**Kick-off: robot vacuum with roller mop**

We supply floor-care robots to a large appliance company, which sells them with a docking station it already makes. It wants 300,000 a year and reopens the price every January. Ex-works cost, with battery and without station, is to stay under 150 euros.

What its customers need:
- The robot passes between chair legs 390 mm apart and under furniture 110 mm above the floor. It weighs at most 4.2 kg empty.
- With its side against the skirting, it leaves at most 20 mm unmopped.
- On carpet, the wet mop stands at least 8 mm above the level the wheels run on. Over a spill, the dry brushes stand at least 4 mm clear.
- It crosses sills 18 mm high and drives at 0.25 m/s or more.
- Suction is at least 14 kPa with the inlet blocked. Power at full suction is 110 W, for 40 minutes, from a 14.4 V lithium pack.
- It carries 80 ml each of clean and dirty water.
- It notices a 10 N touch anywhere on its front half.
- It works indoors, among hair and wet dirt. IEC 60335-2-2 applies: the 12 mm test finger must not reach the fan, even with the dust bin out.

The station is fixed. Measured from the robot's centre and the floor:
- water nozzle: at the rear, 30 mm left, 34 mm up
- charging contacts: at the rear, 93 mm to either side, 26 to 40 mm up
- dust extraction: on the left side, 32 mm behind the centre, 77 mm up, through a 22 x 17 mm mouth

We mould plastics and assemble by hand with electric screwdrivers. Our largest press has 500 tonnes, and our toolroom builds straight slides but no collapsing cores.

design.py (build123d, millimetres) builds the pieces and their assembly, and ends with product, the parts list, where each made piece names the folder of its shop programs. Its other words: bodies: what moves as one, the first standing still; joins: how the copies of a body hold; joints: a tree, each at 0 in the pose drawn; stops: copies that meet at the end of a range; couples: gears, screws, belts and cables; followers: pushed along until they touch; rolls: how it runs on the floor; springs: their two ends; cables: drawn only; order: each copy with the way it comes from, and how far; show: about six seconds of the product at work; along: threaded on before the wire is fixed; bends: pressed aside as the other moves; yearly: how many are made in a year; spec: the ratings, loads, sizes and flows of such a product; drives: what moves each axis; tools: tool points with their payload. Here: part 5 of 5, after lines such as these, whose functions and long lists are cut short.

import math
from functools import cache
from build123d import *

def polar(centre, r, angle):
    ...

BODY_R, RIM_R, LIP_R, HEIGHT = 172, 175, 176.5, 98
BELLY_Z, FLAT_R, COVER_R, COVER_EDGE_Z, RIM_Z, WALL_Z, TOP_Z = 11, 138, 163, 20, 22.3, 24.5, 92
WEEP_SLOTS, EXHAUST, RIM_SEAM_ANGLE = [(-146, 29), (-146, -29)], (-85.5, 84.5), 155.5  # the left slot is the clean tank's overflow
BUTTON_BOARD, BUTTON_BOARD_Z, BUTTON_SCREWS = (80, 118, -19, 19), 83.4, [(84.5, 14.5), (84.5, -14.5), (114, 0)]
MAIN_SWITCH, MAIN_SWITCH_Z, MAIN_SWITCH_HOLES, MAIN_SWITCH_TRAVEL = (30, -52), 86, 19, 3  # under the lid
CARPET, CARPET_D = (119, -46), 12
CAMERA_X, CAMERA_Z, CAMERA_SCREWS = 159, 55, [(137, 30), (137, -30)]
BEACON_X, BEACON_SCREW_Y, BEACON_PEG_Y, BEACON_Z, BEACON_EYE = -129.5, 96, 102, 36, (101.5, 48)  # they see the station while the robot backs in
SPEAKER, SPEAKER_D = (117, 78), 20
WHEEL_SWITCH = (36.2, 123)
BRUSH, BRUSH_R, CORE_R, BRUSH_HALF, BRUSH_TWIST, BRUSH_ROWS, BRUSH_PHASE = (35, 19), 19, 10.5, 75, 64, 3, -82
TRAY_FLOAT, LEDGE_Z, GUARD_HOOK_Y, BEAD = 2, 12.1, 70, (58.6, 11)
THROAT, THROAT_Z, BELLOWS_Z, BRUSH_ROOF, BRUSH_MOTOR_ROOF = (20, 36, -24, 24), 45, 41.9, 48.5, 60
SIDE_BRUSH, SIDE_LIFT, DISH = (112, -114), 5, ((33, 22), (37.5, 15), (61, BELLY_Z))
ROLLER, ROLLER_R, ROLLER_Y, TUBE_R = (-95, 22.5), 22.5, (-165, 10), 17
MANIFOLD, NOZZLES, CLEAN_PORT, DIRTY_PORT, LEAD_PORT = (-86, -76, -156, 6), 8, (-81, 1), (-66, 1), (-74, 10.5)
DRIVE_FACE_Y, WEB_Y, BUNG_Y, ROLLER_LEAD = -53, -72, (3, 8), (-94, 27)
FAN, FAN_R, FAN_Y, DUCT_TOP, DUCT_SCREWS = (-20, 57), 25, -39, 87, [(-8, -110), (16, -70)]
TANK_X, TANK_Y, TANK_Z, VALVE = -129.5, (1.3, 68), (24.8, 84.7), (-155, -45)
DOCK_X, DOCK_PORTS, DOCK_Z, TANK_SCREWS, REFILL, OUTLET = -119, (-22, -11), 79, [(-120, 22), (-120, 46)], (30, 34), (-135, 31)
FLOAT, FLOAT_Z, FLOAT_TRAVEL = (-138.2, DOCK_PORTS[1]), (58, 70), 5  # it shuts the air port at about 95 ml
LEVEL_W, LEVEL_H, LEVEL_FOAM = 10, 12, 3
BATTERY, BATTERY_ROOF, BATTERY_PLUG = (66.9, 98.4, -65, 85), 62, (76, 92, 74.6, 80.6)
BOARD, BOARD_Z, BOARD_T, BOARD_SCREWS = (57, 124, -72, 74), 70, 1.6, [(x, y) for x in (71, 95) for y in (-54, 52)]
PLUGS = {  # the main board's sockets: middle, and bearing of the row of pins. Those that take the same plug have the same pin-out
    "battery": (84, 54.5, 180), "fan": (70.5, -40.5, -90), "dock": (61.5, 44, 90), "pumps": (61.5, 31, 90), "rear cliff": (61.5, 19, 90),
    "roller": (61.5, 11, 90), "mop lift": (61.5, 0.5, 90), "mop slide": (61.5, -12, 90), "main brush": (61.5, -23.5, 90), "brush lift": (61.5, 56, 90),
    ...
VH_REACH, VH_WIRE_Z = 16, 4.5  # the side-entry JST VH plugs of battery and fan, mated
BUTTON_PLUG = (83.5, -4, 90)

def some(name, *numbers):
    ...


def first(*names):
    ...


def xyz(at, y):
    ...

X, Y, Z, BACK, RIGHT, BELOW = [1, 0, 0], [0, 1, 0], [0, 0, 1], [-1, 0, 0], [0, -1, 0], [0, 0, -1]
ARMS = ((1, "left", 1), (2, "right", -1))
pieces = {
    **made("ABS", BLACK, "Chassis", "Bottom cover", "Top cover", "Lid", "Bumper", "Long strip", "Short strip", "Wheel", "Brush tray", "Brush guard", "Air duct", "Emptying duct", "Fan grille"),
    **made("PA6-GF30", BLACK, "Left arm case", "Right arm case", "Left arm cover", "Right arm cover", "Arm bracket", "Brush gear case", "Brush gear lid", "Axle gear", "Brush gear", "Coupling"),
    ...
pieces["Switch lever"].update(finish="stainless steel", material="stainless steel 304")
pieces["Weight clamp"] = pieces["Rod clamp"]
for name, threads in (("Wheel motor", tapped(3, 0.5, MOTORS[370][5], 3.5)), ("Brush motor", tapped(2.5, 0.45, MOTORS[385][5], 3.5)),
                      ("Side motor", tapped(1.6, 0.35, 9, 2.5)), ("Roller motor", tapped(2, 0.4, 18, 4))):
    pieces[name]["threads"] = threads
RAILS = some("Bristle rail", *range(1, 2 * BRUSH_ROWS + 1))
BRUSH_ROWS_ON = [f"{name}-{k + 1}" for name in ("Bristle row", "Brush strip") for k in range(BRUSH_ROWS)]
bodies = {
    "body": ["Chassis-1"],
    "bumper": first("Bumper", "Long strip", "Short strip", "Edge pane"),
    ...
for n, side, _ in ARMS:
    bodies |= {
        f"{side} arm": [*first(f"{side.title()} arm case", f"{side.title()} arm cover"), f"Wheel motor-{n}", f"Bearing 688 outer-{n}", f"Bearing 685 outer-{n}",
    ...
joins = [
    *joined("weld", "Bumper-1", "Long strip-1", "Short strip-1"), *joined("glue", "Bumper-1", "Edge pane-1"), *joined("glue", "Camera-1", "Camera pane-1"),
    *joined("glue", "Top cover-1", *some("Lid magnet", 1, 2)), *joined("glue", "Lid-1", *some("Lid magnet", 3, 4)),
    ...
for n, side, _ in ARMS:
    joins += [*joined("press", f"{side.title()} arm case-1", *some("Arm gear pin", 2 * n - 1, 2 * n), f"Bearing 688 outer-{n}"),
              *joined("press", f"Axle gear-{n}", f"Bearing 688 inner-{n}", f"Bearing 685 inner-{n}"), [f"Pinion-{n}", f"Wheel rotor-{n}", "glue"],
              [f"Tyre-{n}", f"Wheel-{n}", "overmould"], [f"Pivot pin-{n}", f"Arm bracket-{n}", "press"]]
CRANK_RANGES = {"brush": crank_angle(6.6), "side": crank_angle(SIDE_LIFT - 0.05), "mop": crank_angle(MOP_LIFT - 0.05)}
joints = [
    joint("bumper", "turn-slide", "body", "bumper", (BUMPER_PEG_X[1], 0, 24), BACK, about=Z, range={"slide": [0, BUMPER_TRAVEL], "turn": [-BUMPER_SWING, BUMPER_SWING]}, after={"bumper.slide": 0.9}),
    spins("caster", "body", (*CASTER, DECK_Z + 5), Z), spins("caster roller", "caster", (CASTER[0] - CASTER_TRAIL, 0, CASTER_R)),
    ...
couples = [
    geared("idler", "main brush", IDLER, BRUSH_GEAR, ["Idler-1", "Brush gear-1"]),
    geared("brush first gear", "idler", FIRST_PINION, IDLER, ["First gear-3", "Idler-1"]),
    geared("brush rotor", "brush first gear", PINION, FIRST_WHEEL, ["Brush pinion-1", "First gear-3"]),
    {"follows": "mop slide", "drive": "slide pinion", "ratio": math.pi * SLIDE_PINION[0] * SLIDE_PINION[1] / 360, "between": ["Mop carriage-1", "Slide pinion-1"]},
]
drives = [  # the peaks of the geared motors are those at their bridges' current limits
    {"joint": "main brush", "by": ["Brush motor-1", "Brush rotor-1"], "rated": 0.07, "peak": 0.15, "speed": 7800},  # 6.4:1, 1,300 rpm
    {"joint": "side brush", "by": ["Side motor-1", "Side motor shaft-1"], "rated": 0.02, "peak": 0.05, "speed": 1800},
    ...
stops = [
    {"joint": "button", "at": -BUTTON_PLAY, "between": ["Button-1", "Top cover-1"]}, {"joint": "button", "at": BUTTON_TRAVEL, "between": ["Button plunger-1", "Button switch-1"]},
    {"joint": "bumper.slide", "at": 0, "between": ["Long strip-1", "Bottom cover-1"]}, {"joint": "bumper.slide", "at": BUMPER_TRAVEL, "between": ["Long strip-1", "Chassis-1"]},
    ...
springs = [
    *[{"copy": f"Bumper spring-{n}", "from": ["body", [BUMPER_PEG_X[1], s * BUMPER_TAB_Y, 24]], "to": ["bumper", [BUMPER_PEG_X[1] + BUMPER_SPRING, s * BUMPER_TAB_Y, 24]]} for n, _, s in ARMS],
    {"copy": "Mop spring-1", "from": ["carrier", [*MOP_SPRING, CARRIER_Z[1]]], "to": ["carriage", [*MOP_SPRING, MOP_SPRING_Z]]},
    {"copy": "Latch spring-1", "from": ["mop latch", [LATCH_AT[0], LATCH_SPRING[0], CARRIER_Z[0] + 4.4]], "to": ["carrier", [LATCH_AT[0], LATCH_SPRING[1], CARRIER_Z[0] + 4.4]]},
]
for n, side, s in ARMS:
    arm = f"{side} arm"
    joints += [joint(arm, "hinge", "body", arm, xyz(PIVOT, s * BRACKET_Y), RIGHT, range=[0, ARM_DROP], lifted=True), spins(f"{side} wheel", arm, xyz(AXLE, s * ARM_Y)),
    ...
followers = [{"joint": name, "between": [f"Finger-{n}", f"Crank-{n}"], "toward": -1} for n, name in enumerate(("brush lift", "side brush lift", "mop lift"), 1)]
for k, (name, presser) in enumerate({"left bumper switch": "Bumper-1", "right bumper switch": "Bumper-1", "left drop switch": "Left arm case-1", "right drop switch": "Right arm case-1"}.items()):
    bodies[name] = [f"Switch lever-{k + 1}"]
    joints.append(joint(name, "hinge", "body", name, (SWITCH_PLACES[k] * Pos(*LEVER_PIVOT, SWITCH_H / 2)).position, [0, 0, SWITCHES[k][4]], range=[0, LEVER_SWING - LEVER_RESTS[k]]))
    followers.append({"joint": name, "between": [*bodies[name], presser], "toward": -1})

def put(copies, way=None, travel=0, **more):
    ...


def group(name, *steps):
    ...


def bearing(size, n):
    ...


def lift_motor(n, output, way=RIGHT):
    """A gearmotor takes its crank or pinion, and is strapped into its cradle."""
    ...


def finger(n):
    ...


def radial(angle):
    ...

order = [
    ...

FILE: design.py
    group("brush module", put("Brush tray-1"),
          group("brush", put("Brush core-1"), put("Brush plug-1", Y, 20), *[put(rail, radial(180 / BRUSH_ROWS * k), 30) for k, rail in enumerate(RAILS)],
                *[put(strip, in_place="threaded") for strip in BRUSH_ROWS_ON], put("Brush plug-2", RIGHT, 20), put("Idle pin-1", RIGHT, 20),  # the strips are drawn into their grooves from the open end
                group("idle cap", put("Idle cap-1"), put(bearing("683", 1), Y, 10)), put("@idle cap", RIGHT, 10)),
          group("brush gearbox", put("Brush gear case-1"), put(bearing("688", 3), Y, 15), put(first("Brush gear pin", "Idler pin"), Y, 15), put(["Brush motor-1", "Brush rotor-1"], RIGHT, 15),
                put(some("Brush motor screw", 1, 2), Y, 20), put("Brush pinion-1", Y, 15), put("Brush gear-1", Y, 30), put("First gear-3", Y, 15), put("Idler-1", Y, 15),
                put("Brush gear lid-1", Y, 10), put(some("Gear lid screw", 1, 2, 3), Y, 15)),
          put("@brush gearbox", Y, 60), put(some("Gear case screw", 1, 2), Y, 30),
          put("@brush", turn={"at": xyz(BRUSH, BRUSH_HALF - 3), "axis": X, "angle": 9}, path=[[0, -7, -1.1], [0, 0, -45]]),  # as the owner does it: on to the spline, then up
          group("guard", put("Brush guard-1"), put("Suction lip-1", BELOW, 15)),
          put("@guard", turn={"at": [BEAD[0] - 0.3, 0, BEAD[1] + 1], "axis": RIGHT, "angle": 13}, path=[[1, 0, 0], [0, 0, -25]])),
    put("@brush module", BELOW, 70), put(some("Pivot keeper", 1, 2), BELOW, 20), put(some("Keeper screw", 1, 2), BELOW, 20), put("Bellows-1", Z, 50), *lift_motor(1, "Crank-1"), *finger(1),
    put("Carpet sensor-1", BELOW, 30), *lift_motor(2, "Crank-2"),
    group("side brush drive", put("Side holder-1"), put(["Side motor-1", "Side motor shaft-1"], Z, 25), put(some("Side motor screw", 1, 2), BELOW, 15), put("Side sleeve-1", BELOW, 15)),
    put("@side brush drive", Z, 80), put(some("Guide pin", 1, 2), Z, 70), *finger(2),
    # Sensors, water, air and boards
    put([*some("Cliff sensor", 1, 2, 3, 4, 5), "Speaker-1", *some("Charging contact", 1, 2)], Z, 80), put([*some("Sensor screw", 1, 2, 3, 4, 5), *some("Contact screw", 1, 2)], Z, 80),
    put(["Edge sensor-1", *some("Beacon receiver", 1, 2)], Z, 60), put(some("Sensor screw", 6, 7, 8), Z, 60), put("Sensor pad-1", BACK, 55), put("Dirty level sensor-1", BACK, 55),
    put("Counterweight-1", Z, 60), put(some("Weight clamp", 1, 2), Z, 30), put(some("Weight screw", 1, 2), Z, 30),
    *[put([f"Microswitch-{n}", f"Switch lever-{n}"], Z, 70) for n in (1, 2, 3, 4)], put(some("Switch screw", 1, 2, 3, 4), Z, 70), put(some("Arm spring", 1, 2), Z, 20),
    put(["Lidar-1", "Lidar head-1"], Z, 60), put(some("Lidar screw", 1, 2), Z, 60),
    group("camera", put("Camera-1"), put("Camera pane-1", X, 10)), put("@camera", Z, 50), put(some("Camera screw", 1, 2), Z, 50),
    put(some("Pump sleeve", 1, 2), Z, 80), put(["Water pump-1", "Air pump-1"], Z, 80),
    group("clean tank", put("Clean tank-1"), put("Refill valve-1", BACK, 15), put("Clean level sensor-1", X, 5), put("Clean lid-1", Z, 10)), put("@clean tank", Z, 70), put(some("Tank screw", 1, 2), Z, 20),
    group("dock", put("Tank dock-1"), put(some("Dock seal", 1, 2), BACK, 10)), put("@dock", Z, 30), put("Dock screw-1", Z, 30),
    group("fan", put(["Fan-1", "Impeller-1"]), group("collar", put("Fan collar-1"), put("Fan grille-1", RIGHT, 15)), put("@collar", Y, 15), put("Fan ring-1", RIGHT, 35)), put("@fan", Z, 70),
    put("Air duct-1", Z, 70), group("emptying duct", put("Emptying duct-1"), put("Duct gasket-1", RIGHT, 10)), put("@emptying duct", Z, 70), put(some("Duct screw", 1, 2, 3), Z, 50),
    put("Main board-1", Z, 30), put(some("Board screw", 1, 2, 3, 4), Z, 30), put(first("Main switch", "Main switch knob"), Z, 20), put(some("Main switch screw", 1, 2), Z, 20),
    put("Battery plug-1", BELOW, 70), group("battery", put("Battery-1"), put("Cell pad-1", BACK, 5), put("Cell pad-2", X, 5)), put("@battery", BELOW, 70),
    # Covers, and what the owner fits
    group("top", put("Top cover-1"), put(some("Lid magnet", 1, 2), Z, 10), put("Button-1", BELOW, 80),
          group("button board", put("Button board-1"), put(["Button switch-1", "Button plunger-1"], Z, 5)), put("@button board", BELOW, 80), put(some("Button screw", 1, 2, 3), BELOW, 80)),
    put("@top", Z, 80), put(some("Tower screw", 1, 2, 3, 4, 5, 6, 7), BELOW, 95),
    group("bumper", put("Bumper-1"), put("Edge pane-1", Y, 20), put(["Long strip-1", "Short strip-1"], BELOW, 10), put(some("Bumper spring", 1, 2), BELOW, 10)), put("@bumper", X, 185),
    group("bottom", put("Bottom cover-1"), put("Battery pad-1", Z, 20)), put("@bottom", BELOW, 35), put(some("Cover screw", 1, 2, 3, 4, 5, 6), BELOW, 35),
    group("side brush", put("Side hub-1"), put("Side bristles-1", RIGHT, 25)), put("@side brush", BELOW, 30), put("Hub screw-1", BELOW, 30),
    group("roller", put("Roller tube-1"), put("Roller pile-1", Y, 180),
          group("end cover", put("End cover-1"), put(some("Mop magnet", 3, 4), Y, 15), group("roller plug", put("Roller plug-1"), put(first("Sealed bearing outer", "Sealed bearing inner"), Y, 12)), put("@roller plug", Y, 15),
                put("End washer-1", Y, 10), put("End screw-1", Y, 15)),
          put("@end cover", RIGHT, 15)),
    put("@roller", RIGHT, 190),
    group("dirty tank", put("Dirty tank-1"), put("Drain valve-1", BELOW, 15), put(first("Float valve", "Float"), path=[[-4, 0, 0], [0, 0, 35]]),
          group("dirty lid", put("Dirty lid-1"), put("Lid seal-1", BELOW, 10)), put("@dirty lid", Z, 10)),
    put("@dirty tank", BACK, 55),
    group("bin", put("Bin-1"), group("filter", put("Filter-1"), put("Filter gasket-1", RIGHT, 10)), put("@filter", Z, 70), put("Bin flap-1", Y, 10), put("Bin cover-1", Z, 15)), put("@bin", Z, 75),
    group("lid", put("Lid-1"), put(some("Lid magnet", 3, 4), BELOW, 10)), put("@lid", Z, 15),
]


def cable(d, finish, *corners, on="body", riding=0):
    """Straight runs between the corners, with bends of three diameters; the first so many corners ride on the moving body."""
    points, through = [Vector(c) for c in corners], []
    runs = [(b - a).normalized() for a, b in zip(points, points[1:])]
    for k, point in enumerate(points):
        ways = runs[max(k - 1, 0):k + 1]
        reach = 3.05 * d * math.tan(math.radians(ways[0].get_angle(ways[-1]) / 2))
        through += [[on if k < riding else "body", [round(v, 2) for v in point + way * side * reach], [round(v, 3) for v in way]] for way, side in zip(ways, (-1, 1))]
    return {"d": d, "finish": finish, "through": through}


def socket(name, d, along=0):
    """The last two corners of a lead: over its socket, and down into it."""
    x, y, bearing = PLUGS[name]
    mouth = BOARD_Z + BOARD_T + 6
    return [(*polar((x, y), along, bearing), z) for z in (mouth + 3.2 * d, mouth)]


def to_socket(name, d, finish, *corners, along=0, **more):
    """The last corner takes the height at which the lead crosses the board."""
    end = socket(name, d, along)
    return cable(d, finish, *corners[:-1], (*corners[-1], end[0][2]), *end, **more)


def twin(name, d, *corners, along=0, **more):
    """A red and a black lead, side by side."""
    shifted = lambda by: [tuple(v + by * k for v, k in zip(corner, (1, 0, -1))) for corner in corners]
    return [to_socket(name, d, finish, *shifted(side * d / 2), along=along + side, **more) for finish, side in ((POWER, 1), (RETURN, -1))]


def lane(k, z):
    """One of the ways under the emptying duct, from the rear to the board; the lead comes to it at height z."""
    y = 69 + 3 * k
    return [(LANE_X, y, z), (LANE_X, y, LANE_Z), (-8, y, LANE_Z), (18, y - 8, 82), (51 + 0.8 * k, 38 + 1.5 * k)]


def round_bay(y, z):
    """From the gap between the tanks and the mop's bay, round the bay's end."""
    return [(TANK_GAP_X, y, z), (-69, y, z)]


def side_entry(name, d, along=0):
    """The last two corners of a lead: ahead of its side-entry plug, and through the plug to the pins."""
    x, y, bearing = PLUGS[name]
    return [(*polar(polar((x, y), along, bearing), out, bearing - 90), BOARD_Z + BOARD_T + VH_WIRE_Z) for out in (VH_REACH + 3.2 * d, 2)]


def front_way(y):
    """Under the dust wall, and up behind it."""
    return [(128, y, 46), (128, y)]


POWER, RETURN, SIGNAL, LOOM, HOSE = "#b02020 plastic", "black plastic", "#e8e8e8 plastic", "black rubber", "#d8d8d0 rubber"
TANK_GAP_X, LANE_X, LANE_Z, OVER_WELL_Z, ELBOW_Z, HOSE_U_Y = -127.4, -56, 64.2, 76, 58.8, 32.5

# Rails: the pack gives 14.4 V, 8 A to the motors through a 12 A fuse and a MOSFET, whose gate the main switch under the lid works: switched off, nothing draws on the pack.
#   The station's charger gives up to 16.8 V, 2 A through a 3 A fuse, a diode and a MOSFET. The buck converter is fed by diodes from both pack and station, so the controller wakes
#   on the station, and charges, even after the pack's protection has cut off. It makes 5 V, 2 A; a regulator makes 3.3 V, 0.3 A. Two load switches cut the sensors' rails in standby.
# Outputs, each on the socket of its name: a DRV8870 bridge for each wheel (limited to 0.85 A), the main brush (2.2 A), the roller (1.5 A), the side brush (0.7 A),
#   the three lifts and the mop's slide (0.4 A); a MOSFET for each pump, both on one plug; the 12 V motors get their voltage by PWM; the fan has its own driver (14.4 V, 5 A, PWM and tacho); a PAM8302 for the speaker.
# Inputs: the encoders share their motors' leads; five cliff sensors, the carpet sensor, the pack's thermistor and the shunts of main brush, side brush and roller go to the ADC,
#   so that a jam stops its motor; lidar, camera and edge sensor to UARTs; two bumper and two wheel-drop switches, two beacon receivers and both tanks' level sensors to pins.
#   The button, and a dropped wheel, stop every drive. There are no brakes: the bridges short the motors.
# The leads of the wheel modules, the brush tray and the mop also unplug at their motors; those plugs are left out
cables = [
    *[cable(d, finish, (*end[0][:2], BATTERY_ROOF + 5), *end) for d, finish, along in ((2.2, POWER, 4), (1.2, SIGNAL, 0), (2.2, RETURN, -4)) for end in [side_entry("battery", 2.2, along)]],
    *[to_socket(f"{side} wheel", 3, LOOM, (54, s * 92.5, 49), (54, s * 92.5, 24), (73, s * 92.5, 24), (73, s * 92.5), on=f"{side} arm", riding=1) for _, side, s in ARMS],
    *[to_socket(f"{side} drop", 1.5, SIGNAL, (WHEEL_SWITCH[0] - 2.2, s * 120, 80), (26, s * 120, 80), (26, s * 100, 80), (58, s * 84)) for _, side, s in ARMS],
    to_socket("left cliff", 1.5, SIGNAL, (22.5, 152.3, 35), (22.5, 152.3, OVER_WELL_Z), (22.5, 96, OVER_WELL_Z), (54, 78)),
    to_socket("right cliff", 1.5, SIGNAL, (22.5, -152.3, 35), (22.5, -152.3, 39.7), (12, -152.3, 39.7), (12, -152.3, OVER_WELL_Z), (22.5, -96, OVER_WELL_Z), (54, -78)),
    to_socket("edge", 2, SIGNAL, (19, -155.6, 62), (19, -155.6, OVER_WELL_Z), (24.5, -98, OVER_WELL_Z), (60, -80)),
    cable(3, LOOM, (-3, -82, FAN[1]), (42, -82, FAN[1]), *side_entry("fan", 3)),
    to_socket("main switch", 1.5, SIGNAL, (MAIN_SWITCH[0] + 3, MAIN_SWITCH[1], 82.4), (45, MAIN_SWITCH[1])),
    *twin("side brush", 1.1, (*SIDE_BRUSH, 62.5), (*SIDE_BRUSH, 80), (99.5, -88), on="side holder", riding=1),
    to_socket("brush lift", 2.5, LOOM, (50.5, 80, 66), (50.5, 80)),
    *[to_socket("main brush", 1.6, finish, (-13 + side, 45.5, 56), (-13 + side, 45.5, 69), (8, 44 - side, 70), (30, 40 - side, 83), (54 - side, 38 - side), on="brush tray", riding=1, along=side)
      for finish, side in ((POWER, -1.25), (RETURN, 1.25))],
    # Front
    to_socket("side lift", 2.5, LOOM, (121, -44, 48), (121, -44, 52), (129.5, -37, 64), (129.5, -37)),
    to_socket("carpet", 1.5, SIGNAL, (*CARPET, 30), (*CARPET, 34.8), (128, -33, 34.8), (128, -33)),
    to_socket("lidar", 2.5, LOOM, (144, 17.7, 42.5), (144, 38, 42.5), (129.5, 47.5, 44), (129.5, 47.5)),
    *twin("speaker", 1, (*SPEAKER, 33.9), (*SPEAKER, 46), *front_way(52)),
    *[to_socket(f"front {side} cliff", 1.5, SIGNAL, (148, s * 50, 35), (148, s * 50, 48), *front_way(s * 42.5 + 1)) for _, side, s in ARMS],
    *[to_socket(f"{side} bumper", 1.5, SIGNAL, (139.3, s * 68, 37), (134.5, s * 64, 37), (135, s * 58, 44), (128, s * 58, 52), (128, s * 58)) for _, side, s in ARMS],
    cable(2.5, LOOM, (CAMERA_X - 16, 0, 73.2), (BOARD[1] - 1, 0, 73.2)),
    # The button's lead is plugged in while the top cover is held over the chassis; its 150 mm then lie in a loop
    to_socket("button", 2.5, LOOM, (BUTTON_BOARD[0] + 1, BUTTON_PLUG[1], 86.5), (71, BUTTON_PLUG[1], 86.5), (71, -61, 86.5), (108, -61, 86.5), (108, PLUGS["button"][1])),
    # Rear; the mop's two leads are drawn straight, and hang in bights behind the bay when it slides in
    to_socket("mop slide", 2.5, LOOM, (-130, -78, 72), (TANK_GAP_X, -78, 52), (TANK_GAP_X, 69, 52), *lane(0, 48)),
    to_socket("mop lift", 2.5, LOOM, (-74.5, -32, 79), (-74.5, -20, 80), (-58, 44, 85), *lane(1, 84), on="carriage", riding=2),
    *twin("roller", 1.1, xyz(ROLLER_LEAD, -5), xyz(ROLLER_LEAD, 12.8), (-90, 12.8, 42), (-74, 10.5, 45), (*LEAD_PORT, 60), (-74, 70.5, 58), (-70, 73, 36), *lane(2, 36), on="carrier", riding=5),
    to_socket("dock", 1.5, RETURN, (-133, -86, 41), (TANK_GAP_X, -76, 41), (TANK_GAP_X, -60, 48), *round_bay(72, 48), *lane(3, 48), along=-2.5),
    to_socket("dock", 1.5, POWER, (-133, 86, 41), (-123, 87, 41), (-117, 75, 47), (-100, 72, 50), (-69, 72, 50), *lane(3, 50), along=2.5),
    to_socket("rear sensors", 1.5, SIGNAL, (TANK_GAP_X - 1, FLOAT[1] + LEVEL_W / 2, 57), (TANK_GAP_X, 69, 56), (-95, 72, 52), (-69, 72, 52), *lane(4, 52), along=-3),
    to_socket("rear sensors", 1.5, SIGNAL, (TANK_GAP_X - 1, REFILL[0], 39), (TANK_GAP_X, REFILL[0], 44), *round_bay(72, 44), *lane(4, 44), along=-1),
    to_socket("rear sensors", 1.5, SIGNAL, (BEACON_X + 2, -99.8, 42), (-126.5, -90, 46), (TANK_GAP_X, -70, 46), *round_bay(72, 46), *lane(8, 46), along=1),
    to_socket("rear sensors", 1.5, SIGNAL, (BEACON_X + 2.6, BEACON_EYE[0], 42), (-108, 108, 42), (-88, 101, 42), *lane(9, 42), along=3),
    *twin("pumps", 1.2, (-93.5, 92, 44), (-70, 92, 44), *lane(5, 44), along=-2),
    to_socket("rear cliff", 1.5, SIGNAL, (-82, 133, 35), (-82, 133, 50), (-82, 98, 50), *lane(6, 50)),
    *twin("pumps", 1.2, (-67, 101.5, 40), (-67, 94, 40), *lane(7, 40), along=2),
    # Silicone hoses. Each of the mop's two makes a free U in the hose way, which keeps its radius and rolls half as far as the mop slides, to y = 73.
    # Clean water, 2.5 x 4: tank, pump, manifold
    cable(4, HOSE, (OUTLET[0], TANK_Y[1] + 4, OUTLET[1]), (-132.5, 81, 33.5), (-130, 83, 47.5), (-132, 82, 73), (-104, 97, 80), (-104, 97, 61)),
    cable(4, HOSE, (CLEAN_PORT[0], 9, ELBOW_Z), (CLEAN_PORT[0], HOSE_U_Y + 12.5, ELBOW_Z), (-87.5, HOSE_U_Y + 12.5, 87.3), (-87.5, 19, 87.3), (-112.5, 19, 87.3), (-112.5, 62, 87.3),
          (-104, 87, 80), (-104, 87, 61), on="carrier", riding=1),
    # Dirty water and air, 3 x 5: trough, dirty tank, air pump, and out under the belly
    cable(5, HOSE, (DIRTY_PORT[0], 9, ELBOW_Z), (DIRTY_PORT[0], HOSE_U_Y + 15.5, ELBOW_Z), (-80, HOSE_U_Y + 15.5, 86.8), (-80, DOCK_PORTS[0], 86.8), (-107.5, DOCK_PORTS[0], DOCK_Z),
          (DOCK_X + 6, DOCK_PORTS[0], DOCK_Z), on="carrier", riding=1),
    cable(5, HOSE, (DOCK_X + 6, DOCK_PORTS[1], DOCK_Z), (-97.6, DOCK_PORTS[1], DOCK_Z), (-97.6, 104, DOCK_Z), (-72, 112, DOCK_Z), (-72, 112, 61)),
    cable(5, HOSE, (-62, 112, 61), (-62, 112, 76.5), (*EXHAUST, 76.5), (*EXHAUST, BELLY_Z + 9)),
]

product = {
    "name": "Robot vacuum with roller mop",
    "yearly": 300000,
    "pieces": pieces, "bodies": bodies, "joins": joins, "joints": joints, "stops": stops, "couples": couples, "springs": springs, "drives": drives, "cables": cables, "order": order,
    "followers": followers, "bends": [["Bellows-1", "Brush tray-1"]],
    "rolls": {"along": X, "wheels": [["left wheel", "Tyre-1"], ["right wheel", "Tyre-2"], ["caster roller", "Caster roller-1"]]},
    "tools": [{"on": "Roller tube-1", "at": xyz(ROLLER, sum(ROLLER_Y) / 2), "payload_kg": 0.05}, {"on": "Bin-1", "at": [0, 0, 60], "payload_kg": 0.05},  # the wet pile, and dust
              {"on": "Clean tank-1", "at": [-147, 33, 55], "payload_kg": 0.11}, {"on": "Dirty tank-1", "at": [-149, -33, 50], "payload_kg": 0.09}],  # both tanks full
    "show": [
        {"move": {"roll": 220, "main brush": 1440, "side brush": 720, "roller": -540, "impeller": 2160, "lidar head": 720}, "seconds": 2, "steady": True},
        {"move": {"roll": 330, "slide pinion": 368, "main brush": 2160, "side brush": 1080, "roller": -810, "impeller": 3240, "lidar head": 1080}, "seconds": 1.2, "steady": True},
        {"move": {f"{lift} crank": angle for lift, angle in CRANK_RANGES.items()}, "seconds": 0.8},
        {"move": {"roll": 110, "lidar head": 1440}, "seconds": 1},
        {"move": {f"{lift} crank": 0 for lift in CRANK_RANGES}, "seconds": 0.6},
        {"move": {"roll": 0, "slide pinion": 0, "main brush": 2880, "side brush": 1440, "roller": -1080, "lidar head": 1800}, "seconds": 1.2},
    ],
    "spec": {"size": [None, None, HEIGHT], "grams": 3700, "volts": 14.4, "watts": 110,
             "flows": [{"of": "air", "in": [28, 0, THROAT_Z - 2], "out": [-30, -165, 50], "bore": 12}]},
}
